We make motors and drives for machine builders. Makers of adhesive metering units want a small AC servomotor for our present 200 V drive, and we have none of this size.

1. Output: 400 W at 3000 rpm, 1.27 N m continuous and 3.82 N m peak.
2. Drive: three-phase, 200 V class, 2.8 A continuous and 8.5 A peak. It feeds the position feedback with 5 V and expects a 13-bit serial position. Metered shots need even steps within a turn.
3. Machine face: 60 mm square, 50 h7 pilot 3 mm high, four M5 socket screws on a 70 mm circle.
4. Shaft: 14 h6, ending 30 mm from the face, with a 5 x 5 x 20 mm key.
5. Shaft load: 245 N radial, 25 mm in front of the face, with 74 N axial. Bearing life 20,000 h at 3000 rpm.
6. Room: 140 mm behind the face. Fixed parts may stand up to 45 mm above the shaft's axis, where the leads come out. Mass up to 2.0 kg.
7. Surroundings: splashed water and adhesive, IP55. Full output in air of 40 °C on an aluminium plate of 250 x 250 x 6 mm. Storage down to -20 °C.
8. Two fixed leads, at least 200 mm long outside the motor, with the drive's plugs: four-way at 6.35 mm pitch, and six-way in an IEEE 1394 shell. The power lead must stand a 100 N pull.
9. Service must be able to replace the position feedback without disturbing bearings or winding.
10. Volume 50,000 a year. Works cost up to €70, leads included.
11. We have winding, machining, press, paint and electronics lines. Suppliers nearby do forging, extrusion, plastics, all kinds of casting, sheet metal, powder metal, rubber, plating and heat treatment.

# The design

## What the face and the load settle

1.27 N m at 314 rad/s is 399 W, so the shaft can be the output, without gears. The M5 heads need channels down the corners of the 60 mm square. That leaves a round room of about 55 mm for the stator.

The worst shaft case is 245 N at 25 mm in front of the face. The bearings' middles lie 11.5 and 90.5 mm behind it, so the front one carries 245 x 115.5 / 79 = 358 N and the rear one 113 N.

## Choices weighed

| Question | Taken | Alternative | Why it loses |
|---|---|---|---|
| Magnets | NdFeB, 54 mm stack | Ferrite | About a third of the flux: the stack grows to some 160 mm, and 140 mm is the limit |
| Stator | Star of teeth inside a yoke ring, poles wound apart | One-piece laminations, needle-wound | A 2 mm needle path takes 1 mm off each coil side, 9 of 24 mm²; copper loss rises by over half |
| Housing | Flange and barrel in one casting | Extruded barrel, bolted flange | One more part, seal and joint between pilot and stator, against the €70 aim |
| Rotor core | Pressed powder | Turned bar, milled ribs, broached keyway | Three cutting jobs on 100,000 cores a year, against the same aim |
| Fixed bearing | Rear | Front | Aluminium outgrows steel by 79 x 10e-6 x 85 = 0.07 mm, which would go into the encoder's 0.4 mm gap |
| Feedback | Glass disc, 2048 lines | Magnet and chip on the shaft end | Cheaper, but uncalibrated errors of some tenths of a degree span many steps of 0.044° |

## Torque from a 29 mm bore

Eight poles face twelve teeth across a 0.4 mm gap. With 0.08 N m for friction and iron, the gap must give 1.35 N m. Over a 14.3 mm radius and 54 mm length that is a shear of 1.35 / (2π x 14.3² x 54 mm³) = 19 kPa, reasonable for this magnet.

Cogging repeats every 360 / 24 = 15°. Two magnet rows turned 7.5° against each other cancel its main part.

A coil has 50 turns of 0.6 mm wire, and four coils make a phase of 1.6 ohm. Copper loss is 3 x 2.8² x 1.6 = 38 W cold. Line voltage at rated load is near 100 V before inductance, well inside the 200 V class.

Each pole is wound on two moulded caps and aramid paper, then pushed over its tooth from outside. The yoke, with dovetail notches, is pressed on last. The bridges between the teeth are ground to 0.3 mm, so that little flux goes round the coils.

## A steel stack in an aluminium frame

The stack is 0.04 mm oversize in its 55 mm bore. At 105 °C the frame outgrows it by 55 x 10e-6 x 85 = 0.047 mm, so the shrink grip is gone. Epoxy in the joint then holds the stack: peak torque shears it by 2 x 3820 / (π x 55² x 54) = 0.015 MPa, against some MPa for warm epoxy. Potting resin also keys it to four ribs in the frame. Heat cycles are still to be tried. A tighter fit isn't open: the wall beside the corner channels is only about 1.4 mm at the stack's rear end.

## Shaft and bearings

The front bearing is a 6202. At 35 mm it is larger than the stator bore, so the rotor enters from the front with this bearing already on it. A wave washer preloads it with 60 N. The rear 6001 is clamped in the bracket and takes axial load both ways.

Life with C = 7.65 kN in front is (7650 / 358)³ million turns, or 54,000 h. The rear bearing sees 0.56 x 113 + 1.7 x 134 = 291 N, and with C = 5.1 kN lasts about 30,000 h.

The shaft's worst section is the 14.4 mm relief under the front bearing: 8460 N mm / 294 mm³ = 29 MPa. Tripled for the notch it is 87 MPa, against some 250 MPa for C45 in reversed bending.

## An encoder that can be taken off

2048 lines read in quadrature give 8192 counts, which is 13 bits. The disc's hub is held by one central screw, so its zero can be turned to the magnets; a removable locking compound then cures on its seat. A picked shim under the hub sets the optical gap. The board stands on three posts of a cast carrier, under its own cover. The encoder will run near 100 °C, so its chips must be of 125 °C grades.

## Leads and water

The power cores pass through a four-hole rubber bush, squeezed by the frame's window. The plastic clamp above it holds the lead and keeps the bush down, but doesn't have to seal. A brass ferrule crimped on the 7 mm sheath lies between the clamp's nose wall and a cross rib. The encoder lead goes through a tapered bush that its clamp squeezes.

A lip seal on the shaft, an O-ring on the bracket and two flat gaskets close the rest. The power lead has three phases and earth, 0.5 mm² each. The earth core ends on a bare boss in the bracket.

## Pieces

| Piece | Material | Process |
|---|---|---|
| Frame, rear bracket, encoder cover | Aluminium A380 | Die cast, machined, painted |
| Encoder carrier | Aluminium A380 | Die cast, machined |
| Laminations, 108 of each kind | Electrical steel M400-50A | Stamped; bore ground after potting |
| Bobbin caps, 12 front and 12 rear | PPS-GF40 | Injection moulded |
| Rotor cores, 2 | Sintered steel | Pressed, sintered, bore ground |
| Shaft | Steel C45 | Turned, milled, seal land hardened, ground |
| Balance rings | Brass C260 | Stamped, reamed |
| Bearing retainer | Steel DC01 | Stamped, tapped, zinc plated |
| Disc hub | Aluminium 6061-T6 | Turned |
| Cable clamps; disc shroud | PBT-GF30 V0; PC V0 | Injection moulded |
| Bushes; gaskets | Rubber NBR | Moulded; die cut |
| Connection and encoder boards | FR4 | Etched |
| Labels | PET | Die cut |

At 50,000 a year, dies and moulds pay. They ask for draft: 0.5° on the frame's outside, 1° on most walls of the clamps. Bearings, seals, magnets, wire, glass disc, screws and leads are bought.

## Order of assembly and service

1. Wind the poles, push them over the teeth, press the yoke on, solder the connection board.
2. Drop the stator into the hot frame, fit the power bush as a dam, pot, and grind the bore.
3. Solder the phases, screw the earth terminal to the open bracket, close the bracket.
4. Press the rotor in from the front, then fit circlips, washer and seal.
5. Close the power clamp. Fit carrier, disc and board, set the zero, plug in the encoder lead and close the cover.

For service, four screws free the cover. Slack cores let it come 50 mm off before the plug is pulled. The board folds back on the lamp's flexible circuit, disc and carrier come out from behind, and the bearing stays clamped. A new disc must be set to the magnets again.

## Check against the brief

- **Torque and power:** to be tested. The estimate is 1.33 N m at 2.8 A and 3.9 N m at 8.5 A, a thin margin.
- **200 V drive:** to be tested. The estimate is 108 V at rated load.
- **13-bit serial position:** count met, 8192. The board's sensor and controller aren't in the model yet; they must suit the drive's protocol and 5 V feed. Evenness within a turn is to be tested.
- **Face, shaft and key:** met: 60 mm square, 50 h7 pilot 3 mm high, M5 holes on 70 mm; 14 h6 shaft, 30 mm out, with a 5 x 5 x 20 mm key.
- **Shaft load and life:** met for fatigue, 30,000 h at the weaker bearing against 20,000 h. Grease life when hot is to be tested.
- **Length:** met, 124.6 of 140 mm over the labels.
- **Height at the leads:** met, 39.4 of 45 mm over the power clamp. Both leads arch higher outside.
- **Mass:** met, rated at 1.77 kg, with some 50 g more for the leads; 2.0 kg is allowed.
- **IP55:** to be tested. The NBR bushes and gaskets run at 100 to 105 °C, about their lasting limit, and must become HNBR if they harden.
- **Full output at 40 °C:** to be tested. With about 70 W of loss the winding should reach 115 °C. It has no thermometer; the drive trips on the encoder's temperature, which lags, so its overload trip must be set to the winding's measured heating.
- **Storage at -20 °C:** to be tested. The shrink fit may bring the thinnest wall to 147 MPa, against a yield of 160 MPa.
- **Leads:** length met, about 230 mm for the shorter; plugs as given. The 100 N pull is to be tested. The encoder lead is held by squeezed rubber alone.
- **Feedback replaced alone:** met, as the bearing's retainer has three screws of its own.
- **Volume:** to be tested. The processes suit it, but 600,000 poles a year need a winding line that is still to be planned.
- **€70:** not costed; parts, work and leads must be added up before release. The one-piece frame, pressed cores and standard bearings serve it.

design.py (build123d, millimetres) builds the pieces and their assembly, and ends with product, the parts list, where each made piece names the folder of its shop programs. Its other words: bodies: what moves as one, the first standing still; joins: how the copies of a body hold; joints: a tree, each at 0 in the pose drawn; flexible: thin and springy; cables: drawn only; order: each copy with the way it comes from, and how far; show: about six seconds of the product at work; stands: false if it is held, hung or bolted down; mounted: what a wall, door or bench holds; part_of: the larger machine; in_place: wound, tied or threaded where it sits; carries: the load of its use; yearly: how many are made in a year; spec: the ratings, loads, sizes and flows of such a product; drives: what moves each axis; tolerances: datums, sizes and fits that matter, by piece. Part 1 of 2:

FILE: design.py
"""AC servomotor, 400 W, 3000 rpm, 60 mm flange, with a 13-bit serial encoder and two fixed leads.

Motor coordinates: z runs along the shaft from the flange face to the back, y is up.
"""
import math

from build123d import *


# Standard metric threads
PITCH = {2: 0.4, 2.5: 0.45, 3: 0.5, 5: 0.8}
CLEARANCE_HOLE = {2: 2.4, 2.5: 2.9, 3: 3.4}
PAN_HEAD = {2: (4, 1.6), 2.5: (5, 2.1), 3: (5.6, 2.4)}  # ISO 7045: across, high
SOCKET_HEAD = {2.5: (4.5, 2), 3: (5.5, 2.5)}  # ISO 4762: across, key
DRILL_POINT = 140
LEAD_IN = 0.4

# Flange: the 60 mm servo face, pilot 50 h7, four M5 bolts on a 70 mm circle
SQUARE = 60
FLANGE_T = 6
FLANGE_CORNER, FLANGE_BLEND = 4.5, 0.8
BOLT_CIRCLE = 70
BOLT_HOLE = 5.6
BOLT_XY = BOLT_CIRCLE / 2 * math.cos(math.radians(45))
PILOT_D = 50
PILOT_H = 3

# Housing: one cross-shaped section, whose corner channels are concentric with the bolt holes
CHANNEL_R = 5.4
LOBE_CORNER = 3.5
FRAME_L = 88
FRAME_DRAFT = 0.5
SEAM = 0.4
BRACKET_T = 5
BRACKET_INSET = 0.75
BRACKET_DRAFT = 1.5
BRACKET_BACK = FRAME_L + BRACKET_T
MOTOR_L = 124.5
CORNER_SCREW = (15, 25.5)

# Gaskets: nitrile sheet, squeezed until the lands beside the screws meet
GASKET_T = 1
GASKET_GAP = 0.8

# Front bearing 6202 with its seal, circlip, shim and wave washer, all in one bore
FRONT_BEARING = (15, 35, 11)
SEAL_W = 5
BORE_CLIP_T, BORE_CLIP_GROOVE, BORE_CLIP_SLOT = 1.5, 37, 1.6  # DIN 472
BORE_CLIP_Z = 2.3
SHIM_ID, SHIM_T = 25, 0.5  # DIN 988
WAVE_OD, WAVE_ID, WAVE_T, WAVE_H = 34.6, 29, 0.4, 1.7  # 3.8 high when free, 60 N as fitted
SHIM_Z = BORE_CLIP_Z + BORE_CLIP_T
WAVE_Z = SHIM_Z + SHIM_T
FRONT_BEARING_Z = WAVE_Z + WAVE_H
FRONT_BOSS_END = FRONT_BEARING_Z + FRONT_BEARING[2]
FRONT_BOSS_D = 40.4
BOSS_BEVEL_W, BOSS_BEVEL_H = 1.9, 1  # keeps the boss away from the ends of the coils
FRONT_WALL = 3.5
FRONT_RIBS, FRONT_RIB_T, FRONT_RIB_END, FRONT_RIB_ROOT = 4, 2.7, 13, 0.8
FRAME_CORE_D, FRAME_CORE_DRAFT = 54.4, 0.75  # the cored room, at the back of the frame
CORE_DRAFT = 2

# Stator: a star of twelve teeth, dovetailed into a yoke ring
TEETH = 12
STATOR_OD, STATOR_BORE = 55, 29
SHRINK_FIT = 0.04  # the frame's wall bears it in a frost; warm, the epoxy in the joint holds the stack
FRAME_MOUTH_L = 0.5  # the lead-in for stack and O-ring
LAMINATION_T, LAYERS = 0.5, 108
STACK = LAMINATION_T * LAYERS
STACK_Z = 22
STACK_MID = STACK_Z + STACK / 2
TOOTH_W = 4.1
SHOE_X, SHOE_W = 15.25, 5.6  # back of the pole shoe
BRIDGE_R = 14.8  # the bridges are thin, so that little flux goes round the coils
YOKE_X = 24.5  # the yoke's flats
DOVETAIL_NECK, DOVETAIL_W, DOVETAIL_H = 3, 3.6, 0.9
DOVETAIL_GRIP = 0.02
PUNCH_R = 0.25
JIG_GROOVES, JIG_GROOVE_R = 6, 0.6

# A pole: self-bonding wire, wound over two moulded caps and two paper liners; x runs out along the tooth
TURNS = 50  # five layers of 13, 12, 12, 8 and 5
WIRE_D, WIRE_OD = 0.6, 0.67  # bare, and over enamel and bond coat (IEC 60317 grade 1B)
COIL_L, COIL_BUILD = 8.8, 3.4  # the build holds five layers where they cross
LINER_T, POLE_PLAY, SLOT_PLAY = 0.13, 0.1, 0.05  # the paper, and its play to the tooth and to the slot's middle
COIL_X0 = SHOE_X + LINER_T
COIL_X1 = COIL_X0 + COIL_L
PASSAGE_W = TOOTH_W + 2 * POLE_PLAY
PASSAGE_L = STACK + LAMINATION_T  # a stack's height strays by up to one layer
SADDLE_T, TUBE_R = 1.3, 0.85  # the cap under the wire, and the wire's bend round it
TUBE_W, TUBE_L = PASSAGE_W + 2 * LINER_T, PASSAGE_L + 2 * SADDLE_T
LINER_L = TUBE_L - 2 * TUBE_R
CAP_X0, CAP_W, CAP_CHEEK_H, CAP_DRAFT = 14.55, 7.4, 3, 0.5
LEDGE_X, LEDGE_TOP = 26.2, 30.9
STANDOFF_W, STANDOFF_TOP = 2.4, 32.2
PIN_D, PIN_L, PIN_DEPTH, PIN_GRIP = 0.8, 5, 2.4, 0.02
PIN_AT = [(25.1, -2.4), (25.1, 2.4)]

# Connection board, lead terminals and potting
LINK_BOARD_OD, LINK_BOARD_ID, LINK_BOARD_T = 53, 30, 1
LINK_BOARD_Z = STACK_MID + STANDOFF_TOP
LINK_BOARD_BACK = LINK_BOARD_Z + LINK_BOARD_T
SOLDER_PLAY = 0.2
TERMINAL_AT = [(5, 20), (0, 20), (-5, 20)]  # U, V, W
TERMINAL_D, TERMINAL_COLLAR, TERMINAL_FOOT, TERMINAL_H = 1.2, 2, 0.8, 2.6
RESIN_Z0 = FRONT_BOSS_END + 0.6  # the mandrel's shoulder keeps the bearing's room free
RESIN_Z1 = LINK_BOARD_BACK + TERMINAL_FOOT  # over the board and the pins, and under the cores

# Rotor: two rows of eight crowned magnets, turned against each other
POLES, ROW_SKEW = 8, 7.5
CORE_OD, CORE_SEAT, CORE_L = 22, 15, STACK / 2
CORE_PLAY, KEYWAY_PLAY, CORE_LEAD_IN = 0.03, 0.1, 0.3  # the cores slide on, and are bonded
CORE_RIB_W, CORE_RIB_H = 1, 0.6
MAGNET_T, MAGNET_EDGE, MAGNET_ARC = 2.9, 2.4, 39
WRAP_T = 0.2
BALANCE_OD, BALANCE_T = 26, 2.5
BALANCE_BORE = 14.9  # H7, pressed onto the cores' seat: the brass stays tight when the rotor is hot
BALANCE_GAP = 0.3  # the press stops the rear ring short of the magnets
CORE_KEY = (3, 16, 1.8, 1.4)  # DIN 6885: width, length, depth in shaft and hub

# Rear bearing 6001, clamped in the bracket
REAR_BEARING = (12, 28, 8)
REAR_BEARING_Z = 86.5
REAR_BEARING_END = REAR_BEARING_Z + REAR_BEARING[2]
SHAFT_CLIP_T, SHAFT_CLIP_GROOVE, SHAFT_CLIP_SLOT = 1, 11.5, 1.1  # DIN 471
RETAINER_T, RETAINER_ID, RETAINER_OD, RETAINER_EAR = 2.5, 24.5, 32, 3.6
RETAINER_SCREW_R, RETAINER_ANGLE = 18, 30
RETAINER_SCREW_SINK, RETAINER_BOSS_D = 0.5, 6
RETAINER_NIP = 0.2  # the bearing stands proud of its boss

# Shaft: 14 h6 with a DIN 6885 key and an M5 hole
SHAFT_D, SHAFT_OUT = 14, 30
SHAFT_KEY = (5, 20, 3)  # width, length, depth in the shaft
SHAFT_KEY_Z = -17.5
BEARING_FIT = 0.01  # with h5 this gives the seats k5
KEY_FIT = 0.02  # keyways P9
SHAFT_END_THREAD = (5, 8)
SEAL_RAMP = 1.5
SEAL_LAND_D, SEAL_LAND_END = 14.8, 4  # the bearing passes over the seal's track without touching it
COLLAR_D = 19
COLLAR_END = STACK_Z - BALANCE_T
CORE_SEAT_END = STACK_Z + STACK + BALANCE_T + 0.5
NECK_D = 14.2
HUB_SEAT_D, HUB_SEAT_Z, SHAFT_END = 8, 97, 104
HUB_PLAY = 0.02
HUB_THREAD = (3, 8)
RELIEF_W, RELIEF_DEPTH = 1.2, 0.3

# Rear bracket; its z counts from the frame's end
SPIGOT_L, SPIGOT_PLAY, SPIGOT_LEAD_IN = 4, 0.02, 0.3
SPIGOT_NOTCH_W, SPIGOT_NOTCH_H = 16, 1.6  # room for the power cores and their bush
O_RING_ID, O_RING_CORD = 53, 1
O_RING_GROOVE, O_RING_SLOT, O_RING_Z = 53.4, 1.3, -1.15
SPIGOT_LAND_Z = (SPIGOT_LEAD_IN - SPIGOT_L + O_RING_Z - O_RING_SLOT / 2) / 2  # the middle of the land that centres the bracket
REAR_BOSS_D = 32.4
REAR_BOSS_FACE, REAR_SEAT_FLOOR = REAR_BEARING_Z + RETAINER_NIP - FRAME_L, REAR_BEARING_END - FRAME_L
DISH_D, DISH_DEPTH, DISH_LEAN = 47.4, 3.5, 0.15
PLATFORM_D, PLATFORM_H = 50.8, 3.5
PLATFORM_Z = BRACKET_BACK + PLATFORM_H
LIP_D = 24
BRACKET_SCREW_L, BRACKET_SCREW_SINK, BRACKET_SCREW_BORE = 8, 2.7, 5
FRAME_THREAD_DEPTH = 7
EARTH_R, EARTH_ANGLE = 20.2, 238
EARTH_BOSS_D, EARTH_SEAT = 6, 2.5  # its face is milled, and left bare
TAG_RING, TAG_HOLE, TAG_T, TAG_REACH = 5.5, 3.2, 0.8, 9.75  # JIS C 2805 ring terminal R1.25-3
TAG_BARREL_D, TAG_BARREL_L = 3.4, 4.8
TAG_TURN = 133

# Encoder; the carrier's z counts from the bracket's platform
CARRIER_D, CARRIER_ID, CARRIER_T = 48.4, 20, 3
CARRIER_PILOT_H, CARRIER_PLAY = 1.2, 0.03
POST_R, POST_D, POST_TOP, POST_THREAD = 21.4, 4.2, 12, 5.2
CARRIER_SCREW_ANGLE, HEAD_HOLE = 75, 5.5
TRACK_R = 14.5  # radius of the code tracks
LAMP_AT = (-TRACK_R, 0)
LAMP_D, LAMP_H, LAMP_FLANGE_D, LAMP_FLANGE_T = 4, 5.6, 4.6, 0.5
LAMP_BOSS_D, LAMP_BOSS_TOP = 6.2, 7
FLEX_W, FLEX_T, FLEX_RISE_R, FLEX_END_R, FLEX_BEND = 4, 0.2, 23.2, 19.6, 1
FLEX_WAY_W, FLEX_WAY_H, FLEX_NOTCH_R = 4.8, 1.2, 19.2
SHROUD_ID, SHROUD_WALL, SHROUD_H = 35, 1.2, 8.4
DISC_D, DISC_T, DISC_PLAY = 33.2, 1, 0.1
SENSOR_H, OPTICAL_GAP = 0.9, 0.4
HUB_D, HUB_FLANGE_D, HUB_FLANGE_T, HUB_Z, HUB_END = 12, 19, 1.5, 98.5, 107.8
HUB_LAND_D, HUB_GLUE_BED = 14, 0.2  # the disc lies on the land; elastic glue in the bed round it lets the hub grow under the glass
HUB_SHIM = (4, 7.9, 0.3)  # DIN 988; picked from 0.1 to 0.6 for each motor, it sets the optical gap within 0.05
HUB_FLOOR = SHAFT_END + HUB_SHIM[2]
BOARD_D, BOARD_ID, BOARD_T, BOARD_HOLE = 48.2, 8, 1.6, 2.2
BOARD_NOTCH_W, BOARD_NOTCH_Y, BOARD_NOTCH_R = 11, 19.5, 1
BOARD_Z = PLATFORM_Z + POST_TOP
BOARD_BACK = BOARD_Z + BOARD_T
DISC_Z = BOARD_Z - SENSOR_H - OPTICAL_GAP - DISC_T
SOCKET_W, SOCKET_L, SOCKET_H, SOCKET_WALL, SOCKET_Y = 10.75, 4.05, 4.25, 0.7, 16.5  # JST GH, six ways
CONTACT_PITCH, CONTACTS, PLUG_OUT, PLUG_GRIP = 1.25, 6, 2.2, 0.04

# Encoder cover; its z counts from the bracket's back
COVER_L = MOTOR_L - BRACKET_BACK
COVER_INSET, COVER_DRAFT, COVER_EDGE = 1.1, 1, 1
COVER_BORE, COVER_CORE_DRAFT, COVER_END_WALL = 51.1, 1.5, 2.3
COVER_MOUTH_L, COVER_STEP = 4.2, 0.5  # behind its mouth the wall is thicker, so that the clamp's threads stay blind
RECESS_AT, RECESS_R, RECESS_DEPTH, RECESS_WALL, RECESS_EDGE = (11.4, 21.4), 3, 6.5, 1.8, 0.4
COVER_SCREW_L = 30
LAND_D = 5
WASHER_ID, WASHER_OD, WASHER_T = 3.1, 5.9, 0.7  # JIS B 1251 spring washer, M3

# Encoder lead and its clamp, which stands on a milled pad; z is up in the clamp
ENCODER_LEAD_D, ENCODER_CORE_D, ENCODER_LEAD_Z = 6, 0.9, 100
ENCODER_PAD_Y = 28.4
BLOCK_W, BLOCK_L, BLOCK_H, BLOCK_CORNER, BLOCK_EDGE = 23.8, 11.4, 9.6, 2.8, 0.8
BLOCK_HOLE, BLOCK_SCREW_X, BLOCK_SINK_D, BLOCK_SINK = 7.3, 9.2, 5, 2.2
BLOCK_DIMPLE_D, BLOCK_DIMPLE_DEPTH, BLOCK_DIMPLE_Z = 1.6, 0.15, 5
BLOCK_ROOF, BLOCK_THREAD = 2, 3.2
BUSH_D = (9.2, 8.6)  # its room, at the foot and the top
BUSH_SQUEEZE, BUSH_BULGE = 0.3, 1.1  # a side, and the room that the rubber gives way into
SHEATH_STOP = 1
BLOCK_POCKET_AT, BLOCK_POCKET_D, BLOCK_POCKET_TOP = (6.3, 3.3), 2.3, 6.2  # cored beside the bush
ENCODER_WAY_D, BUSH_NECK_ID, BUSH_NECK_L = 6.8, 4.6, 3.2  # the bush's neck lines the hole in the cover
CLAMP_DRAFT, PAD_MARGIN, PAD_RUN_OUT = 1, 0.2, 4

# Power lead and its clamp, which stands on a milled pad of the bracket; in the clamp z is up and y points to the flange, from the screws
POWER_LEAD_D, POWER_CORE_D, POWER_LEAD_H = 7, 1.4, 5
POWER_PAD_Y = 28.8
HOOD_GAP = 0.8  # the height of its feet; its nose stands just clear of the frame, and seals nothing
HOOD_SCREW_X, HOOD_SCREW_Z = 7.8, FRAME_L + BRACKET_T / 2
HOOD_W, HOOD_TOP_W, HOOD_H, HOOD_SHOULDER = 20.8, 12, 10.6, 8.1
HOOD_FRONT, HOOD_BACK = 19.5, 3
HOOD_CREASE_Y, HOOD_FALL = 4.8, 1.3
HOOD_FRONT_DRAFT = 3
HOOD_SEAT, HOOD_RECESS_X, HOOD_RECESS_Y, HOOD_RECESS_R = 6.2, 5, 2.8, 2
HOOD_WALL, HOOD_NOSE_WALL, HOOD_ROOF, HOOD_THREAD = 1.5, 2.4, 1.3, 4.5
HOOD_MOUTH_W, HOOD_MOUTH_R = 7.2, 0.5
HOOD_BOSS_D, HOOD_BOSS_Y = 6, 25  # cast in the bracket's dish, so that the holes of the clamp's screws stay blind

# The lead's anchorage: a ferrule, crimped into the sheath, lies between the clamp's nose wall and its ribs
FERRULE_AF, FERRULE_L, FERRULE_BORE, FERRULE_PLAY = 8.2, 4, 6, 0.25
GRIP_RIB, GRIP_RIB_X, GRIP_RIB_FOOT = 1.1, 5.5, 1.9
GRIP_FRONT = HOOD_FRONT - HOOD_NOSE_WALL
GRIP_BACK = GRIP_FRONT - FERRULE_L - 2 * FERRULE_PLAY

# The lead's seal: a bush with a hole for each core, squeezed by the sides of the frame's window
WINDOW_W, WINDOW_L, WINDOW_Z = 11.4, 3, 83.7
CORE_HOLES, CORE_PITCH, CORE_HOLE_D = 4, 2.2, 1.3
SEAL_SQUEEZE, SEAL_NECK_L, SEAL_HEAD_T, SEAL_BRIM = 0.2, 2.3, 1.2, 0.8

# Labels, without their print: width, height, place
LABEL_T, LABEL_CORNER = 0.1, 1
APPROVAL_LABEL, APPROVAL_AT = (26, 20), (0.8, 7.5)
WARNING_LABEL, WARNING_AT = (20, 17.5), (1, -13)
NUMBER_LABEL, NUMBER_Z = (25, 42), 33.5
RATING_LABEL, RATING_Z = (28, 60), 45

# Plugs at the ends of the leads: width, length, height
POWER_PLUG, POWER_PLUG_PITCH = (27.4, 27.4, 7.6), 6.35
ENCODER_PLUG = (18.8, 30, 12)
POWER_PLUG_AT, ENCODER_PLUG_AT = (-112, -30), (-142, -8)

ON_BASE = (Align.CENTER, Align.CENTER, Align.MIN)
FROM_CORNER = (Align.MIN, Align.MIN)
END_FOR_END = Rotation(180, 0, 0)


def slope(degrees):
    return math.tan(math.radians(degrees))


def turned_by(point, degrees):
    """A point of the xy plane, turned about the axis."""
    c, s = math.cos(math.radians(degrees)), math.sin(math.radians(degrees))
    return (point[0] * c - point[1] * s, point[0] * s + point[1] * c)


def round_about(point, count, start=0):
    return [turned_by(point, start + 360 * k / count) for k in range(count)]


COVER_SCREWS = round_about(CORNER_SCREW, 4)
BRACKET_SCREWS = round_about((-CORNER_SCREW[0], CORNER_SCREW[1]), 4)
RETAINER_SCREWS = round_about((RETAINER_SCREW_R, 0), 3, RETAINER_ANGLE)
CARRIER_SCREWS = round_about((POST_R, 0), 3, CARRIER_SCREW_ANGLE)
POSTS = round_about((POST_R, 0), 3)
EARTH_AT = turned_by((EARTH_R, 0), EARTH_ANGLE)
TOOTH_ANGLES = [360 * k / TEETH for k in range(TEETH)]
WINDOW_TOP = SQUARE / 2 - WINDOW_Z * slope(FRAME_DRAFT)
# The coil's build along the tooth, as (x, build): it follows the slot's middle until it is full
SHOE_BUILD = COIL_X0 * slope(180 / TEETH) - (SLOT_PLAY + LINER_T) / math.cos(math.pi / TEETH) - TUBE_W / 2
COIL_STEPS = [(COIL_X0, SHOE_BUILD), (COIL_X0 + (COIL_BUILD - SHOE_BUILD) / slope(180 / TEETH), COIL_BUILD), (COIL_X1, COIL_BUILD)]


def lathe_section(points):
    """A half section through the axis, from (radius, z) points."""
    with BuildSketch(Plane.XZ) as section:
        with BuildLine():
            Polyline(*points, close=True)
        make_face()
    return section.sketch


def drafted(section, start, height, degrees):
    """A section drawn up along z from start; its sides lean in by the draft angle."""
    with BuildPart() as body:
        extrude(Plane.XY.offset(start) * section, height, dir=(0, 0, 1))
        draft([face for face in body.faces() if abs(face.normal_at().Z) < 0.01], Plane.XY.offset(start), degrees)
    return body.part


def tap_drill_depth(d, depth):
    return depth + 2 * PITCH[d]


def tapped_hole(d, depth):
    """A blind thread at its major diameter, with the tap drill's end below it; it opens at z = 0."""
    core, drilled = (d - PITCH[d]) / 2, tap_drill_depth(d, depth)
    with BuildPart() as hole:
        revolve(lathe_section([(0, 0), (d / 2, 0), (d / 2, -depth), (core, -depth), (core, -drilled), (0, -drilled - core / slope(DRILL_POINT / 2))]), Axis.Z)
    return hole.part


def top_plane(y, z):
    """A level plane on top of the motor; its y points to the flange."""
    return Plane(origin=(0, y, z), x_dir=(1, 0, 0), z_dir=(0, 1, 0))


def housing_section(inset):
    """The cross-shaped outline of frame, bracket and cover, set in from the flange's square."""
    half, radius = SQUARE / 2 - inset, CHANNEL_R + inset
    with BuildSketch() as section:
        Rectangle(2 * half, 2 * half)
        with GridLocations(SQUARE, SQUARE, 2, 2):
            RectangleRounded(SQUARE - 2 * (BOLT_XY - radius), SQUARE - 2 * (BOLT_XY - radius), radius, mode=Mode.SUBTRACT)
        fillet([v for v in section.vertices() if max(abs(v.X), abs(v.Y)) > half - 0.01], LOBE_CORNER - inset)
    return section.sketch


def frame_core_r(z):
    return FRAME_CORE_D / 2 - (FRAME_L - z) * slope(FRAME_CORE_DRAFT)


def frame_bores():
    """The turned inside of the frame, as (radius, z): the bearing's bore, and the stator's."""
    seat, groove, stator = FRONT_BEARING[1] / 2, BORE_CLIP_GROOVE / 2, STATOR_OD / 2
    front = [(seat + LEAD_IN, -PILOT_H), (seat, LEAD_IN - PILOT_H), (seat, BORE_CLIP_Z), (groove, BORE_CLIP_Z), (groove, BORE_CLIP_Z + BORE_CLIP_SLOT), (seat, BORE_CLIP_Z + BORE_CLIP_SLOT), (seat, FRONT_BOSS_END)]
    back = [(stator, STACK_Z), (stator, FRAME_L - FRAME_MOUTH_L), (stator + 0.25, FRAME_L)]
    return front, back


def frame_outside():
    """The barrel, blended into the flange's ears."""
    with BuildPart() as outside:
        add(drafted(housing_section(0), 0, FRAME_L, FRAME_DRAFT))
        chamfer(outside.faces().sort_by(Axis.Z)[-1].edges(), SEAM)
        Box(2 * SQUARE, 2 * SQUARE, FLANGE_T, align=ON_BASE)
        fillet(outside.faces().filter_by(Plane.XY).sort_by(Axis.Z)[1].inner_wires()[0].edges(), FLANGE_BLEND)
        with BuildSketch(mode=Mode.PRIVATE) as square:
            RectangleRounded(SQUARE, SQUARE, FLANGE_CORNER)
        add(drafted(square.sketch, 0, FRAME_L, FRAME_DRAFT), mode=Mode.INTERSECT)
    return outside.part


def make_frame():
    front, back = frame_bores()
    boss, boss_root = FRONT_BOSS_D / 2, FRONT_BOSS_D / 2 + (FRONT_BOSS_END - FRONT_WALL) * slope(CORE_DRAFT)
    with BuildPart() as frame:
        add(frame_outside())
        with Locations((0, 0, -PILOT_H)):
            Cylinder(PILOT_D / 2, PILOT_H, align=ON_BASE)
        chamfer(frame.faces().sort_by(Axis.Z)[0].edges(), LEAD_IN)
        # the room of the stator, and a cored ring round the bearing's boss
        with BuildSketch(Plane.XZ) as room:
            Polygon((0, -PILOT_H), *front, (boss - BOSS_BEVEL_W, FRONT_BOSS_END), (boss, FRONT_BOSS_END - BOSS_BEVEL_H), (boss_root, FRONT_WALL),
                    (frame_core_r(FRONT_WALL), FRONT_WALL), (frame_core_r(STACK_Z), STACK_Z), *back, (0, FRAME_L), align=None)
            fillet([v for v in room.vertices() if abs(v.Y - FRONT_WALL) < 0.01], 1.5)
        revolve(axis=Axis.Z, mode=Mode.SUBTRACT)
        with BuildSketch(mode=Mode.PRIVATE) as rib:
            Rectangle((STATOR_OD - FRONT_BOSS_D) / 2, FRONT_RIB_T)
        with PolarLocations((FRONT_BOSS_D + STATOR_OD) / 4 - 0.5, FRONT_RIBS, 45):
            add(drafted(rib.sketch, FRONT_WALL, FRONT_RIB_END - FRONT_WALL, CORE_DRAFT))
        fillet([edge for edge in frame.edges() if abs(abs(edge.center().X) - abs(edge.center().Y)) < FRONT_RIB_T and FRONT_WALL - 0.1 < edge.center().Z < FRONT_RIB_END + 0.1
                and FRONT_BOSS_D / 2 < math.hypot(edge.center().X, edge.center().Y) < STATOR_OD / 2], FRONT_RIB_ROOT)
        with GridLocations(2 * BOLT_XY, 2 * BOLT_XY, 2, 2):
            Cylinder(BOLT_HOLE / 2, FLANGE_T, align=ON_BASE, mode=Mode.SUBTRACT)
        with Locations(*[(x, y, FRAME_L) for x, y in BRACKET_SCREWS]):
            add(tapped_hole(2.5, FRAME_THREAD_DEPTH), mode=Mode.SUBTRACT)
        with BuildSketch(top_plane(SQUARE / 2, WINDOW_Z)):
            SlotOverall(WINDOW_W, WINDOW_L)
        extrude(amount=-FLANGE_T, mode=Mode.SUBTRACT)
    return frame.part


def spigot_profile():
    """The outside of the bracket's spigot with its O-ring groove, as (radius, z)."""
    r, g0, g1 = (STATOR_OD - SPIGOT_PLAY) / 2, O_RING_Z - O_RING_SLOT / 2, O_RING_Z + O_RING_SLOT / 2
    return [(r - SPIGOT_LEAD_IN, -SPIGOT_L), (r, SPIGOT_LEAD_IN - SPIGOT_L), (r, g0), (O_RING_GROOVE / 2, g0), (O_RING_GROOVE / 2, g1), (r, g1), (r, 0)]


def bracket_dish(stock=0):
    """The cored dish round the rear bearing's boss, which has a lobe under each of the retainer's ears; stock lies on the spigot's end, the boss's face and the earth's seat."""
    lean, rim, face = slope(2 * CORE_DRAFT), -SPIGOT_L - stock, REAR_BOSS_FACE - stock
    with BuildPart() as dish:
        with BuildSketch(Plane.XZ) as section:
            Polygon((0, rim), (DISH_D / 2 + (DISH_DEPTH - rim) * DISH_LEAN, rim), (DISH_D / 2, DISH_DEPTH), (REAR_BOSS_D / 2 + (DISH_DEPTH - REAR_BOSS_FACE) * lean, DISH_DEPTH),
                    (REAR_BOSS_D / 2 - stock * lean, face), (0, face), align=None)
            fillet([v for v in section.vertices() if abs(v.Y - DISH_DEPTH) < 0.01], 0.8)
        revolve(axis=Axis.Z)
        with BuildSketch(mode=Mode.PRIVATE) as lobes:
            with PolarLocations(RETAINER_SCREW_R - RETAINER_BOSS_D / 4, len(RETAINER_SCREWS), RETAINER_ANGLE):
                SlotCenterToCenter(RETAINER_BOSS_D / 2, RETAINER_BOSS_D - 2 * stock * lean)
        for lobe in lobes.faces():
            add(drafted(lobe, face, DISH_DEPTH - face, -2 * CORE_DRAFT), mode=Mode.SUBTRACT)
        with Locations((0, HOOD_BOSS_Y)), GridLocations(2 * HOOD_SCREW_X, 0, 2, 1):
            Cone(HOOD_BOSS_D / 2, HOOD_BOSS_D / 2 + BRACKET_T * lean, BRACKET_T, align=ON_BASE, mode=Mode.SUBTRACT)
        with Locations((*EARTH_AT, EARTH_SEAT - stock)):
            Cone(EARTH_BOSS_D / 2 - stock * lean, EARTH_BOSS_D / 2 + (DISH_DEPTH - stock) * lean, DISH_DEPTH, align=ON_BASE, mode=Mode.SUBTRACT)
        with BuildSketch(mode=Mode.PRIVATE) as notch:
            with Locations((0, STATOR_OD / 2)):
                Rectangle(SPIGOT_NOTCH_W + 2 * stock * lean, STATOR_OD / 4)
        add(drafted(notch.sketch, rim, SPIGOT_NOTCH_H + stock, 2 * CORE_DRAFT))
    return dish.part


def make_rear_bracket():
    seat, lip, back = REAR_BEARING[1] / 2, LIP_D / 2, BRACKET_T + PLATFORM_H
    with BuildPart() as bracket:
        add(drafted(housing_section(BRACKET_INSET), 0, BRACKET_T, BRACKET_DRAFT))
        with Locations((0, 0, BRACKET_T)):
            Cylinder(PLATFORM_D / 2, PLATFORM_H, align=ON_BASE)
        chamfer(bracket.faces().sort_by(Axis.Z)[-1].edges(), LEAD_IN)
        revolve(lathe_section([(0, -SPIGOT_L), *spigot_profile(), (0, 0)]), Axis.Z)
        add(bracket_dish(), mode=Mode.SUBTRACT)
        # the bearing's seat and its lip
        revolve(lathe_section([(0, REAR_BOSS_FACE), (seat + LEAD_IN, REAR_BOSS_FACE), (seat, REAR_BOSS_FACE + LEAD_IN), (seat, REAR_SEAT_FLOOR), (lip, REAR_SEAT_FLOOR),
                               (lip, back - LEAD_IN), (lip + LEAD_IN, back), (0, back)]), Axis.Z, mode=Mode.SUBTRACT)
        with Locations(*[(x, y, BRACKET_T) for x, y in BRACKET_SCREWS]):
            CounterBoreHole(CLEARANCE_HOLE[2.5] / 2, BRACKET_SCREW_BORE / 2, BRACKET_SCREW_SINK, BRACKET_T)
        with Locations(*[(x, y, back) for x, y in RETAINER_SCREWS]):
            CounterBoreHole(CLEARANCE_HOLE[2.5] / 2, BRACKET_SCREW_BORE / 2, RETAINER_SCREW_SINK, back - REAR_BOSS_FACE)
        for places, d in ((COVER_SCREWS + [EARTH_AT], 3), (CARRIER_SCREWS, 2.5)):
            with Locations(*places):
                Cylinder(d / 2, back, align=ON_BASE, mode=Mode.SUBTRACT)
        with BuildSketch(top_plane(POWER_PAD_Y, BRACKET_T / 2)):
            Rectangle(HOOD_W + 2 * PAD_MARGIN, 2 * BRACKET_T)
        extrude(amount=1, mode=Mode.SUBTRACT)
        with Locations(top_plane(POWER_PAD_Y, BRACKET_T / 2)), GridLocations(2 * HOOD_SCREW_X, 0, 2, 1):
            add(tapped_hole(2.5, HOOD_THREAD), mode=Mode.SUBTRACT)
    return bracket.part


def screw_corner(grow=0):
    """The corner that one of the cover's screws sits in."""
    with BuildSketch() as corner:
        with Locations((RECESS_AT[0] - grow, RECESS_AT[1] - grow)):
            RectangleRounded(SQUARE / 4, SQUARE / 4, RECESS_R + grow, align=FROM_CORNER)
    return corner.sketch


def cover_room():
    """The inside of the cover: a round room, less the walls of the screws' recesses."""
    depth = COVER_L - COVER_END_WALL
    with BuildPart() as room:
        for r, length in ((COVER_BORE / 2, COVER_MOUTH_L), (COVER_BORE / 2 - COVER_STEP, depth)):
            Cone(r, r - length * slope(COVER_CORE_DRAFT), length, align=ON_BASE)
        fillet(room.faces().sort_by(Axis.Z)[-1].edges(), 1.5)
        with PolarLocations(0, 4):
            add(drafted(screw_corner(RECESS_WALL), COVER_L - RECESS_DEPTH - RECESS_WALL, RECESS_DEPTH + RECESS_WALL, -2 * CORE_DRAFT), mode=Mode.SUBTRACT)
    return room.part


def cover_casting():
    with BuildPart() as casting:
        add(drafted(housing_section(COVER_INSET), GASKET_GAP, COVER_L - GASKET_GAP, COVER_DRAFT))
        fillet(casting.faces().sort_by(Axis.Z)[-1].edges(), COVER_EDGE)
        skin = casting.part.shell()
        with PolarLocations(0, 4):
            add(drafted(screw_corner(), COVER_L - RECESS_DEPTH, RECESS_DEPTH, -CORE_DRAFT), mode=Mode.SUBTRACT)
        fillet([edge for edge in casting.edges(Select.NEW) if edge.center().Z > COVER_L - RECESS_DEPTH + 0.1 and skin.distance_to(edge @ 0.5) < 0.01], RECESS_EDGE)
        add(cover_room(), mode=Mode.SUBTRACT)
        with Locations(*COVER_SCREWS):
            Cylinder(LAND_D / 2, GASKET_GAP, align=ON_BASE)  # lands that limit the gasket's squeeze
    return casting.part


def make_encoder_cover():
    pad = top_plane(ENCODER_PAD_Y, ENCODER_LEAD_Z - BRACKET_BACK)
    with BuildPart() as cover:
        add(cover_casting())
        with Locations(*COVER_SCREWS):
            Cylinder(CLEARANCE_HOLE[3] / 2, COVER_L, align=ON_BASE, mode=Mode.SUBTRACT)
        with BuildSketch(pad):
            with Locations((0, PAD_RUN_OUT / 2)):
                RectangleRounded(BLOCK_W + 2 * PAD_MARGIN, BLOCK_L + 2 * PAD_MARGIN + PAD_RUN_OUT, BLOCK_CORNER + PAD_MARGIN)
        extrude(amount=1, mode=Mode.SUBTRACT)
        with Locations(pad):
            Hole(ENCODER_WAY_D / 2, FLANGE_T)
            with GridLocations(2 * BLOCK_SCREW_X, 0, 2, 1):
                add(tapped_hole(2, BLOCK_THREAD), mode=Mode.SUBTRACT)
    return cover.part


def make_cover_gasket():
    with BuildPart() as gasket:
        with BuildSketch():
            add(housing_section(COVER_INSET))
            Circle((PLATFORM_D + PAD_MARGIN) / 2, mode=Mode.SUBTRACT)
            with Locations(*COVER_SCREWS):
                Circle((LAND_D + PAD_MARGIN) / 2, mode=Mode.SUBTRACT)
        extrude(amount=GASKET_T)
    return gasket.part


def dovetail(grow=0):
    """The tip of a tooth, from the yoke's flat on one side round to the other."""
    neck, wide = (DOVETAIL_NECK + grow) / 2, (DOVETAIL_W + grow) / 2
    return [(YOKE_X, -neck), (YOKE_X + DOVETAIL_H, -wide), (YOKE_X + DOVETAIL_H, wide), (YOKE_X, neck)]


def star_outline():
    """The corners of the twelve teeth, with the thin bridges between their shoes."""
    side = [(YOKE_X, TOOTH_W / 2), (SHOE_X, TOOTH_W / 2), (SHOE_X, SHOE_W / 2), turned_by((BRIDGE_R, -0.35), 180 / TEETH)]
    tooth = [(x, -y) for x, y in reversed(side)] + dovetail(DOVETAIL_GRIP) + side
    return [turned_by(p, a) for a in TOOTH_ANGLES for p in tooth]


def yoke_outline():
    """The corners of the yoke's inside: twelve flats, each with its dovetail."""
    flat = dovetail() + [(YOKE_X, YOKE_X * slope(180 / TEETH))]
    return [turned_by(p, a) for a in TOOTH_ANGLES for p in flat]


def make_tooth_lamination():
    with BuildPart() as lamination:
        with BuildSketch():
            Polygon(*star_outline(), align=None)
            Circle(STATOR_BORE / 2, mode=Mode.SUBTRACT)
        extrude(amount=LAMINATION_T)
    return lamination.part


def make_yoke_lamination():
    with BuildPart() as lamination:
        with BuildSketch():
            Circle((STATOR_OD + SHRINK_FIT) / 2)
            Polygon(*yoke_outline(), align=None, mode=Mode.SUBTRACT)
            with PolarLocations(STATOR_OD / 2, JIG_GROOVES):
                Circle(JIG_GROOVE_R, mode=Mode.SUBTRACT)
        extrude(amount=LAMINATION_T)
    return lamination.part


def coil_side(grow=0):
    """The section of one side of a coil, in its half of the slot."""
    with BuildSketch() as side:
        Polygon((COIL_X1, TUBE_W / 2), *[(x, TUBE_W / 2 + build) for x, build in COIL_STEPS[::-1]], (COIL_X0, TUBE_W / 2), align=None)
        if grow:
            offset(amount=grow, kind=Kind.INTERSECTION)
    return side.sketch


def make_slot_liner():
    """Paper, folded all round one side of a coil: against tooth and yoke, and against the next phase. Its lap isn't drawn"""
    with BuildPart() as liner:
        extrude(coil_side(LINER_T), LINER_L / 2, both=True)
        extrude(coil_side(), LINER_L / 2, both=True, mode=Mode.SUBTRACT)
    return liner.part


def liner_room():
    """The room of a pole's two liners, with the wire in them."""
    with BuildPart() as room:
        extrude(coil_side(LINER_T), LINER_L / 2, both=True)
        mirror(about=Plane.XZ)
    return room.part


def cap_block(x0, x1, width, foot, top):
    with BuildSketch() as block:
        with Locations((x0, 0)):
            Rectangle(x1 - x0, width, align=(Align.MIN, Align.CENTER))
    return drafted(block.sketch, foot, top - foot, CAP_DRAFT)


def make_front_cap():
    """A saddle for the wire, and a cheek at the bore; the liners end in its rebates. It ends short of the yoke, which is pressed on over it."""
    foot = PASSAGE_L / 2
    with BuildPart() as cap:
        with BuildSketch(Plane.YZ.offset(SHOE_X)) as saddle:
            with Locations((0, foot)):
                Rectangle(PASSAGE_W, SADDLE_T, align=(Align.CENTER, Align.MIN))
            fillet(saddle.vertices().group_by(Axis.Y)[-1], TUBE_R - LINER_T)
        extrude(amount=COIL_X1 + LINER_T - SHOE_X)
        add(cap_block(CAP_X0, COIL_X0, CAP_W, foot, foot + CAP_CHEEK_H))
        add(liner_room(), mode=Mode.SUBTRACT)
    return cap.part


def rear_cap_body():
    """The front cap's shape, with a ledge for the two pins and a standoff for the connection board."""
    foot = PASSAGE_L / 2
    with BuildPart() as body:
        add(make_front_cap())
        add(cap_block(COIL_X1, LEDGE_X, CAP_W, foot, LEDGE_TOP))
        add(cap_block(COIL_X1, LEDGE_X, STANDOFF_W, foot, STANDOFF_TOP))
        add(liner_room(), mode=Mode.SUBTRACT)
    return body.part


def make_rear_cap():
    with BuildPart() as cap:
        add(rear_cap_body())
        with Locations(*[(x, y, LEDGE_TOP - PIN_DEPTH) for x, y in PIN_AT]):
            Cylinder((PIN_D - PIN_GRIP) / 2, PIN_DEPTH, align=ON_BASE, mode=Mode.SUBTRACT)
    return cap.part


def coil_body():
    with BuildPart() as body:
        for x, build in COIL_STEPS:
            with BuildSketch(Plane.YZ.offset(x)):
                RectangleRounded(TUBE_W + 2 * build, TUBE_L + 2 * build, TUBE_R + build)
        loft(ruled=True)
        # start and finish, each wrapped round its pin
        with BuildSketch(Plane.XY.offset(LEDGE_TOP)):
            with Locations(*PIN_AT):
                Circle(PIN_D / 2 + WIRE_OD)
                Rectangle(4 * WIRE_OD, WIRE_OD, align=(Align.MAX, Align.CENTER))
        extrude(amount=WIRE_OD)
    return body.part


def make_coil():
    with BuildPart() as coil:
        add(coil_body())
        with BuildSketch(Plane.YZ.offset(COIL_X0)):
            RectangleRounded(TUBE_W, TUBE_L, TUBE_R)
        extrude(amount=COIL_L, mode=Mode.SUBTRACT)
        with Locations(*[(x, y, LEDGE_TOP) for x, y in PIN_AT]):
            Cylinder(PIN_D / 2, WIRE_OD, align=ON_BASE, mode=Mode.SUBTRACT)
    return coil.part


def make_bobbin_pin():
    with BuildPart() as pin:
        Cylinder(PIN_D / 2, PIN_L, align=ON_BASE)
    return pin.part


def make_connection_board():
    with BuildPart() as board:
        with BuildSketch():
            Circle(LINK_BOARD_OD / 2)
            Circle(LINK_BOARD_ID / 2, mode=Mode.SUBTRACT)
            with PolarLocations(0, TEETH), Locations(*PIN_AT):
                Circle((PIN_D + SOLDER_PLAY) / 2, mode=Mode.SUBTRACT)
            with Locations(*TERMINAL_AT):
                Circle((TERMINAL_D + SOLDER_PLAY) / 2, mode=Mode.SUBTRACT)
        extrude(amount=LINK_BOARD_T)
    return board.part


def make_lead_terminal():
    shank, collar = TERMINAL_D / 2, TERMINAL_COLLAR / 2
    with BuildPart() as terminal:
        revolve(lathe_section([(0, -LINK_BOARD_T), (shank, -LINK_BOARD_T), (shank, 0), (collar, 0), (collar, TERMINAL_FOOT), (shank, TERMINAL_FOOT),
                               (shank, TERMINAL_H - 0.3), (collar, TERMINAL_H - 0.3), (collar, TERMINAL_H), (0, TERMINAL_H)]), Axis.Z)
    return terminal.part


def resin_round_poles(section, cap):
    """A ring of resin from its (radius, z) section, with the room of the caps, liners and coils left free."""
    with BuildPart() as resin:
        revolve(lathe_section(section), Axis.Z)
        with Locations((0, 0, STACK_MID)), PolarLocations(0, TEETH):
            for part in (liner_room(), coil_body(), cap):
                add(part, mode=Mode.SUBTRACT)
    return resin.part


def make_front_potting():
    """It fills the frame between the ribs, and so keys the stator against turning."""
    bore, seat, boss, wall = STATOR_BORE / 2, FRONT_BEARING[1] / 2, (FRONT_BEARING[1] + FRONT_BOSS_D) / 4, STATOR_OD / 2
    section = [(bore, RESIN_Z0), (seat, RESIN_Z0), (seat, FRONT_BOSS_END), (boss, FRONT_BOSS_END - BOSS_BEVEL_H), (boss, FRONT_WALL), (wall, FRONT_WALL), (wall, STACK_Z), (bore, STACK_Z)]
    with BuildPart() as resin:
        add(resin_round_poles(section, END_FOR_END * make_front_cap()))
        add(make_frame(), mode=Mode.SUBTRACT)
    return resin.part


def make_rear_potting():
    """Its face is level; the power cable's bush shuts the window against it."""
    bore, wall, start = STATOR_BORE / 2, STATOR_OD / 2, STACK_Z + STACK
    with BuildPart() as resin:
        add(resin_round_poles([(bore, start), (wall, start), (wall, RESIN_Z1), (bore, RESIN_Z1)], rear_cap_body()))
        with PolarLocations(0, TEETH), Locations(*[(x, y, STACK_MID + LEDGE_TOP - PIN_DEPTH) for x, y in PIN_AT]):
            add(make_bobbin_pin(), mode=Mode.SUBTRACT)
        with Locations((0, 0, LINK_BOARD_Z)):
            add(make_ring(LINK_BOARD_ID, LINK_BOARD_OD, LINK_BOARD_T), mode=Mode.SUBTRACT)
        with Locations(*[(x, y, LINK_BOARD_BACK) for x, y in TERMINAL_AT]):
            Cylinder(TERMINAL_COLLAR / 2, TERMINAL_H, align=ON_BASE, mode=Mode.SUBTRACT)
        with Locations(top_plane(WINDOW_TOP, WINDOW_Z)):
            add(make_power_bush(), mode=Mode.SUBTRACT)
    return resin.part


def shaft_profile(stock=0):
    """The shaft from its output end to the back, as (radius, z); stock lies on the diameters that are ground."""
    out, front, collar, core = SHAFT_D / 2, (FRONT_BEARING[0] + BEARING_FIT) / 2, COLLAR_D / 2, (CORE_SEAT - CORE_PLAY) / 2
    neck, rear, groove, hub = NECK_D / 2, (REAR_BEARING[0] + BEARING_FIT) / 2, SHAFT_CLIP_GROOVE / 2, (HUB_SEAT_D - HUB_PLAY) / 2
    seal, clip_end = SEAL_LAND_D / 2, REAR_BEARING_END + SHAFT_CLIP_SLOT

    def relief(r, shoulder, way):
        return [(r - RELIEF_DEPTH, shoulder), (r - RELIEF_DEPTH, shoulder + way * RELIEF_W), (r + stock, shoulder + way * RELIEF_W)][::way]

    return [(out - LEAD_IN, -SHAFT_OUT), (out + stock, LEAD_IN + stock - SHAFT_OUT), *relief(out, -PILOT_H - SEAL_RAMP, -1), (out, -PILOT_H - SEAL_RAMP),
            (seal + stock, -PILOT_H + stock * SEAL_RAMP / (seal - out)), (seal + stock, SEAL_LAND_END), (front + stock, SEAL_LAND_END + SEAL_RAMP),
            *relief(front, FRONT_BOSS_END, -1), (collar, FRONT_BOSS_END), (collar, COLLAR_END),
            *relief(core, COLLAR_END, 1), (core + stock, CORE_SEAT_END - 3 * stock), (neck, CORE_SEAT_END + 3 * (core - neck)), (neck, REAR_BEARING_Z),
            *relief(rear, REAR_BEARING_Z, 1), (rear + stock, REAR_BEARING_END), (groove, REAR_BEARING_END), (groove, clip_end), (rear + stock, clip_end),
            (rear + stock, HUB_SEAT_Z - LEAD_IN - stock), (rear - LEAD_IN, HUB_SEAT_Z), *relief(hub, HUB_SEAT_Z, 1),
            (hub + stock, SHAFT_END - LEAD_IN - stock), (hub - LEAD_IN, SHAFT_END)]


def make_shaft():
    with BuildPart() as shaft:
        revolve(lathe_section([(0, -SHAFT_OUT), *shaft_profile(), (0, SHAFT_END)]), Axis.Z)
        for (width, length, depth), d, z in ((SHAFT_KEY, SHAFT_D, SHAFT_KEY_Z), (CORE_KEY[:3], CORE_SEAT, STACK_MID)):
            with BuildSketch(top_plane(d / 2 - depth, z)):
                SlotOverall(length, width - KEY_FIT, rotation=90)
            extrude(amount=2 * depth, mode=Mode.SUBTRACT)
        for end, (d, depth) in ((Pos(0, 0, SHAFT_END), HUB_THREAD), (Location((0, 0, -SHAFT_OUT), (180, 0, 0)), SHAFT_END_THREAD)):
            centre = d / 2 + LEAD_IN
            with Locations(end):
                add(tapped_hole(d, depth), mode=Mode.SUBTRACT)
                Cone(0, centre, centre / slope(30), align=(Align.CENTER, Align.CENTER, Align.MAX), mode=Mode.SUBTRACT)  # a 60 degree centre
    return shaft.part


def core_section():
    """The rotor core's outside: a rib between each two magnets, half the skew off the keyway."""
    with BuildSketch() as section:
        Circle(CORE_OD / 2)
        with PolarLocations(CORE_OD / 2, POLES, 180 / POLES + ROW_SKEW / 2):
            Rectangle(2 * CORE_RIB_H, CORE_RIB_W)
    return section.sketch


def core_hole(bore):
    with BuildSketch() as hole:
        Circle(bore / 2)
        RectangleRounded(CORE_KEY[0] + KEYWAY_PLAY, CORE_SEAT / 2 + CORE_KEY[3], PUNCH_R, align=(Align.CENTER, Align.MIN))
    return hole.sketch


def bore_lead_in(bore=CORE_SEAT):
    """The chamfer at the mouth of a bore that goes onto the cores' seat; it opens at z = 0."""
    with BuildPart() as mouth:
        Cone(bore / 2 + CORE_LEAD_IN, bore / 2, CORE_LEAD_IN, align=ON_BASE)
    return mouth.part


def make_rotor_core():
    with BuildPart() as core:
        extrude(core_section(), CORE_L)
        extrude(core_hole(CORE_SEAT), CORE_L, mode=Mode.SUBTRACT)
        with Locations((0, 0, 0), Pos(0, 0, CORE_L) * END_FOR_END):
            add(bore_lead_in(), mode=Mode.SUBTRACT)
    return core.part


def make_magnet():
    seat = CORE_OD / 2
    inner, outer = turned_by((seat, 0), MAGNET_ARC / 2), turned_by((seat + MAGNET_EDGE, 0), MAGNET_ARC / 2)
    with BuildPart() as magnet:
        with BuildSketch():
            with BuildLine():
                ThreePointArc((inner[0], -inner[1]), (seat, 0), inner)
                Line(inner, outer)
                ThreePointArc(outer, (seat + MAGNET_T, 0), (outer[0], -outer[1]))
                Line((outer[0], -outer[1]), (inner[0], -inner[1]))
            make_face()
        extrude(amount=CORE_L, dir=(0, 0, 1))
    return magnet.part


def make_ring(bore, outside, width, edge=0):
    with BuildPart() as ring:
        with BuildSketch():
            Circle(outside / 2)
            Circle(bore / 2, mode=Mode.SUBTRACT)
        extrude(amount=width)
        if edge:
            chamfer(ring.edges().filter_by(GeomType.CIRCLE), edge)
    return ring.part


def make_rotor_wrap():
    """Glass tape, whose resin fills the hollows between the magnets' crowns."""
    with BuildPart() as wrap:
        add(make_ring(CORE_OD + 2 * MAGNET_EDGE + 0.2, CORE_OD + 2 * (MAGNET_T + WRAP_T), STACK))
        for z, skew in ((0, ROW_SKEW / 2), (CORE_L, -ROW_SKEW / 2)):
            with Locations((0, 0, z)), PolarLocations(0, POLES, skew):
                add(make_magnet(), mode=Mode.SUBTRACT)
    return wrap.part


def make_balance_ring():
    with BuildPart() as ring:
        add(make_ring(BALANCE_BORE, BALANCE_OD, BALANCE_T))
        add(bore_lead_in(BALANCE_BORE), mode=Mode.SUBTRACT)
    return ring.part


def make_bearing_ring(size, outer):
    bore, outside, width = size
    race = round(bore + 0.32 * (outside - bore), 1)
    return make_ring(race + 0.5, outside, width, 0.3) if outer else make_ring(bore, race, width, 0.3)


def make_key(width, length):
    with BuildPart() as key:
        with BuildSketch():
            SlotOverall(length, width)
        extrude(amount=width)
        chamfer(key.edges().group_by(Axis.Z)[0] + key.edges().group_by(Axis.Z)[-1], round(0.06 * width, 1))
    return key.part

def make_wave_washer():
    wave = (WAVE_H - WAVE_T) / 2
    rims = [Edge.make_spline([(*turned_by((d / 2, 0), a), wave + wave * math.cos(math.radians(3 * a))) for a in range(0, 360, 10)], periodic=True) for d in (WAVE_ID, WAVE_OD)]
    with BuildPart() as washer:
        extrude(Face.make_surface_from_curves(*rims), amount=WAVE_T, dir=(0, 0, 1))
    return washer.part


def make_bore_circlip():
    outer, lug, back, eye, gap = BORE_CLIP_GROOVE / 2, 5.4, 3.4, 2.5, 6.8
    reach, across = outer - lug + eye, gap / 2 + eye
    turn = math.asin(across / reach)
    with BuildPart() as ring:
        with BuildSketch() as flat:
            Circle(outer + back)
            with Locations((0, -0.2 * back)):
                Circle(outer - 0.8 * back, mode=Mode.SUBTRACT)
            with Locations(Rotation(0, 0, math.degrees(turn))), Locations((-gap / 4, -outer)):
                Rectangle(2 * eye + gap / 2, 2 * lug)
            mirror(about=Plane.YZ)
            Circle(outer, mode=Mode.INTERSECT)
            Rectangle(gap, 2 * outer, align=(Align.CENTER, Align.MAX), mode=Mode.SUBTRACT)
            fillet(flat.vertices(), 0.2 * back)
            with Locations(*[(side * across, -reach * math.cos(turn)) for side in (-1, 1)]):
                Circle(eye / 2, mode=Mode.SUBTRACT)
        extrude(amount=BORE_CLIP_T)
    return ring.part


def make_shaft_circlip():
    inner, lug, back, eye, wide, gap = SHAFT_CLIP_GROOVE / 2, 3.3, 1.8, 1.7, 3.4, 3.3
    across = (gap + wide) / 2
    with BuildPart() as ring:
        with BuildSketch() as flat:
            with Locations((0, 0.2 * back)):
                Circle(inner + 0.8 * back)
            with Locations((-across, -0.6 * inner), (across, -0.6 * inner)):
                Rectangle(wide, inner + lug, align=(Align.CENTER, Align.MAX))
            Circle(inner + lug, mode=Mode.INTERSECT)
            Circle(inner, mode=Mode.SUBTRACT)
            Rectangle(gap, inner + 2 * lug, align=(Align.CENTER, Align.MAX), mode=Mode.SUBTRACT)
            fillet(flat.vertices(), 0.15 * back)
            with Locations(*[(side * across, -math.sqrt((inner + lug - eye) ** 2 - across**2)) for side in (-1, 1)]):
                Circle(eye / 2, mode=Mode.SUBTRACT)
        extrude(amount=SHAFT_CLIP_T)
    return ring.part


def make_shaft_seal():
    r, room = FRONT_BEARING[0] / 2, (FRONT_BEARING[1] - FRONT_BEARING[0]) / 2
    case = [(0.96, 0), (1, 0.1), (1, 0.9), (0.96, 1), (0.84, 1), (0.82, 0.95), (0.82, 0.28)]
    lip = [(0.3, 0.28), (0.25, 0.42), (0.3, 0.56), (0.3, 0.76), (0.36, 0.8), (0.36, 0.88), (0.3, 0.95), (0.23, 0.95), (-0.06, 0.72), (0.205, 0.28), (0.22, 0)]
    with BuildPart() as seal:
        revolve(lathe_section([(r + a * room, b * SEAL_W) for a, b in case] + [(r + a * SEAL_W, b * SEAL_W) for a, b in lip]), Axis.Z)
    return seal.part


def make_o_ring():
    with BuildPart() as ring:
        Torus((O_RING_ID + O_RING_CORD) / 2, O_RING_CORD / 2)
    return ring.part


def retainer_outline():
    with BuildSketch() as outline:
        Circle(RETAINER_OD / 2)
        with Locations(*RETAINER_SCREWS):
            Circle(RETAINER_EAR)
        fillet([v for v in outline.vertices() if abs(v.Y) > 0.01], RETAINER_T)
    return outline.sketch


def make_bearing_retainer():
    with BuildPart() as retainer:
        extrude(retainer_outline(), RETAINER_T)
        Hole(RETAINER_ID / 2)
        with Locations(*RETAINER_SCREWS):
            Hole(2.5 / 2)  # M2.5
    return retainer.part


def make_earth_tag():
    """A ring terminal; its barrel stands off the seat, and is crimped onto the core."""
    neck = TAG_REACH - TAG_BARREL_L
    with BuildPart() as tag:
        with BuildSketch():
            Circle(TAG_RING / 2)
            Rectangle(TAG_REACH, TAG_BARREL_D - TAG_T, align=(Align.MIN, Align.CENTER))
            Circle(TAG_HOLE / 2, mode=Mode.SUBTRACT)
        extrude(amount=TAG_T)
        with BuildSketch(Plane.YZ.offset(neck)):
            with Locations((0, TAG_BARREL_D / 2 + TAG_T / 4)):
                Circle(TAG_BARREL_D / 2)
                Circle(POWER_CORE_D / 2, mode=Mode.SUBTRACT)
        extrude(amount=TAG_BARREL_L)
    return tag.part


def carrier_casting(stock=0):
    """The carrier before its holes are drilled; stock lies on its seat, its pilot and the tops of its posts."""
    lean, pilot = slope(CORE_DRAFT), (LIP_D - CARRIER_PLAY) / 2
    seat = [(pilot + stock, -CARRIER_PILOT_H), (pilot + stock + CARRIER_PILOT_H * lean, -stock)] if stock else [(pilot - 0.3, -CARRIER_PILOT_H), (pilot, 0.3 - CARRIER_PILOT_H), (pilot, 0)]
    with BuildPart() as casting:
        revolve(lathe_section([(CARRIER_ID / 2, -CARRIER_PILOT_H), *seat, (CARRIER_D / 2 + stock * lean, -stock), (CARRIER_D / 2 - CARRIER_T * lean, CARRIER_T),
                               (CARRIER_ID / 2 + 2 * (CARRIER_T + CARRIER_PILOT_H) * lean, CARRIER_T)]), Axis.Z)
        for places, d, top, over in ((POSTS, POST_D, POST_TOP, stock), ([LAMP_AT], LAMP_BOSS_D, LAMP_BOSS_TOP, 0)):
            with Locations(*[(x, y, CARRIER_T) for x, y in places]):
                Cone(d / 2 + (top - CARRIER_T) * lean, d / 2 - over * lean, top + over - CARRIER_T, align=ON_BASE)
        # the way of the lamp's flexible circuit: under the ring, and up through a notch
        with BuildSketch(Plane.XY.offset(-CARRIER_PILOT_H)):
            with Locations((-TRACK_R - CARRIER_D / 4, 0)):
                SlotCenterToCenter(CARRIER_D / 2, FLEX_WAY_W)
        extrude(amount=FLEX_WAY_H + CARRIER_PILOT_H, mode=Mode.SUBTRACT)
        with BuildSketch(Plane.XY.offset(FLEX_WAY_H)):
            with Locations((-FLEX_NOTCH_R, 0)):
                RectangleRounded(CARRIER_D / 2, FLEX_WAY_W, 1.5, align=(Align.MAX, Align.CENTER))
        extrude(amount=CARRIER_T - FLEX_WAY_H, mode=Mode.SUBTRACT)
    return casting.part


def make_encoder_carrier():
    with BuildPart() as carrier:
        add(carrier_casting())
        with Locations(*[(x, y, POST_TOP) for x, y in POSTS]):
            add(tapped_hole(2, POST_THREAD), mode=Mode.SUBTRACT)
        for places, d in ((CARRIER_SCREWS, CLEARANCE_HOLE[2.5]), (RETAINER_SCREWS, HEAD_HOLE), ([LAMP_AT], LAMP_D)):
            with Locations(*places):
                Cylinder(d / 2, LAMP_BOSS_TOP, align=ON_BASE, mode=Mode.SUBTRACT)
    return carrier.part


def make_encoder_lamp():
    with BuildPart() as lamp:
        Cylinder(LAMP_D / 2 - 0.02, LAMP_H, align=ON_BASE)
        fillet(lamp.faces().sort_by(Axis.Z)[-1].edges(), 0.4 * LAMP_D)
        Cylinder(LAMP_FLANGE_D / 2, LAMP_FLANGE_T, align=(Align.CENTER, Align.CENTER, Align.MAX))
    return lamp.part


def make_lamp_flex():
    low, high = FLEX_WAY_H - LAMP_FLANGE_T - FLEX_T / 2, POST_TOP - FLEX_T / 2
    with BuildPart() as flex:
        with BuildSketch(Plane.XZ):
            with BuildLine():
                FilletPolyline((1 - TRACK_R, low), (-FLEX_RISE_R, low), (-FLEX_RISE_R, high), (-FLEX_END_R, high), radius=FLEX_BEND)
            trace(line_width=FLEX_T)
        extrude(amount=FLEX_W / 2, both=True)
    return flex.part


def make_disc_shroud():
    r, lean = SHROUD_ID / 2, SHROUD_H * slope(CLAMP_DRAFT)
    with BuildPart() as shroud:
        revolve(lathe_section([(r + lean, 0), (r + SHROUD_WALL + lean, 0), (r + SHROUD_WALL, SHROUD_H), (r, SHROUD_H)]), Axis.Z)
    return shroud.part


def hub_profile():
    """The outside of the disc's hub as (radius, z), from the floor of its bore."""
    r, flange, start, seat, end = HUB_D / 2, HUB_FLANGE_D / 2, HUB_Z - HUB_FLOOR, DISC_Z - HUB_FLOOR, HUB_END - HUB_FLOOR
    land, bed = HUB_LAND_D / 2, seat - HUB_GLUE_BED
    return [(r - 0.3, start), (r, start + 0.3), (r, seat - HUB_FLANGE_T), (flange, seat - HUB_FLANGE_T), (flange, bed), (land, bed), (land, seat), (r, seat), (r, end - 0.3), (r - 0.3, end)]


def make_disc_hub():
    bore, hole, start = HUB_SEAT_D / 2, CLEARANCE_HOLE[3] / 2, HUB_Z - HUB_FLOOR
    with BuildPart() as hub:
        revolve(lathe_section([*hub_profile(), (hole, HUB_END - HUB_FLOOR), (hole, 0), (bore, 0), (bore, start + LEAD_IN), (bore + LEAD_IN, start)]), Axis.Z)
    return hub.part


def make_code_disc():
    return make_ring(HUB_D + DISC_PLAY, DISC_D, DISC_T)


def board_outline():
    with BuildSketch() as outline:
        Circle(BOARD_D / 2)
        with Locations((0, BOARD_NOTCH_Y)):
            RectangleRounded(BOARD_NOTCH_W, BOARD_NOTCH_W, BOARD_NOTCH_R, align=(Align.CENTER, Align.MIN), mode=Mode.SUBTRACT)  # the lead's cores come up here
        Circle(BOARD_ID / 2, mode=Mode.SUBTRACT)
    return outline.sketch


def make_encoder_board():
    with BuildPart() as board:
        extrude(board_outline(), BOARD_T)
        with Locations(*POSTS):
            Hole(BOARD_HOLE / 2)
    return board.part


def plug_section(play):
    """The board plug seen from its wires, with the rib that lets it in one way only."""
    with BuildSketch(Plane.XZ) as section:
        with Locations((0, SOCKET_H / 2)):
            Rectangle(SOCKET_W - 2 * SOCKET_WALL - play, SOCKET_H - 2 * SOCKET_WALL - play)
        with Locations((0, SOCKET_H - SOCKET_WALL)):
            Rectangle(2 * CONTACT_PITCH - play, SOCKET_WALL - play)
    return section.sketch
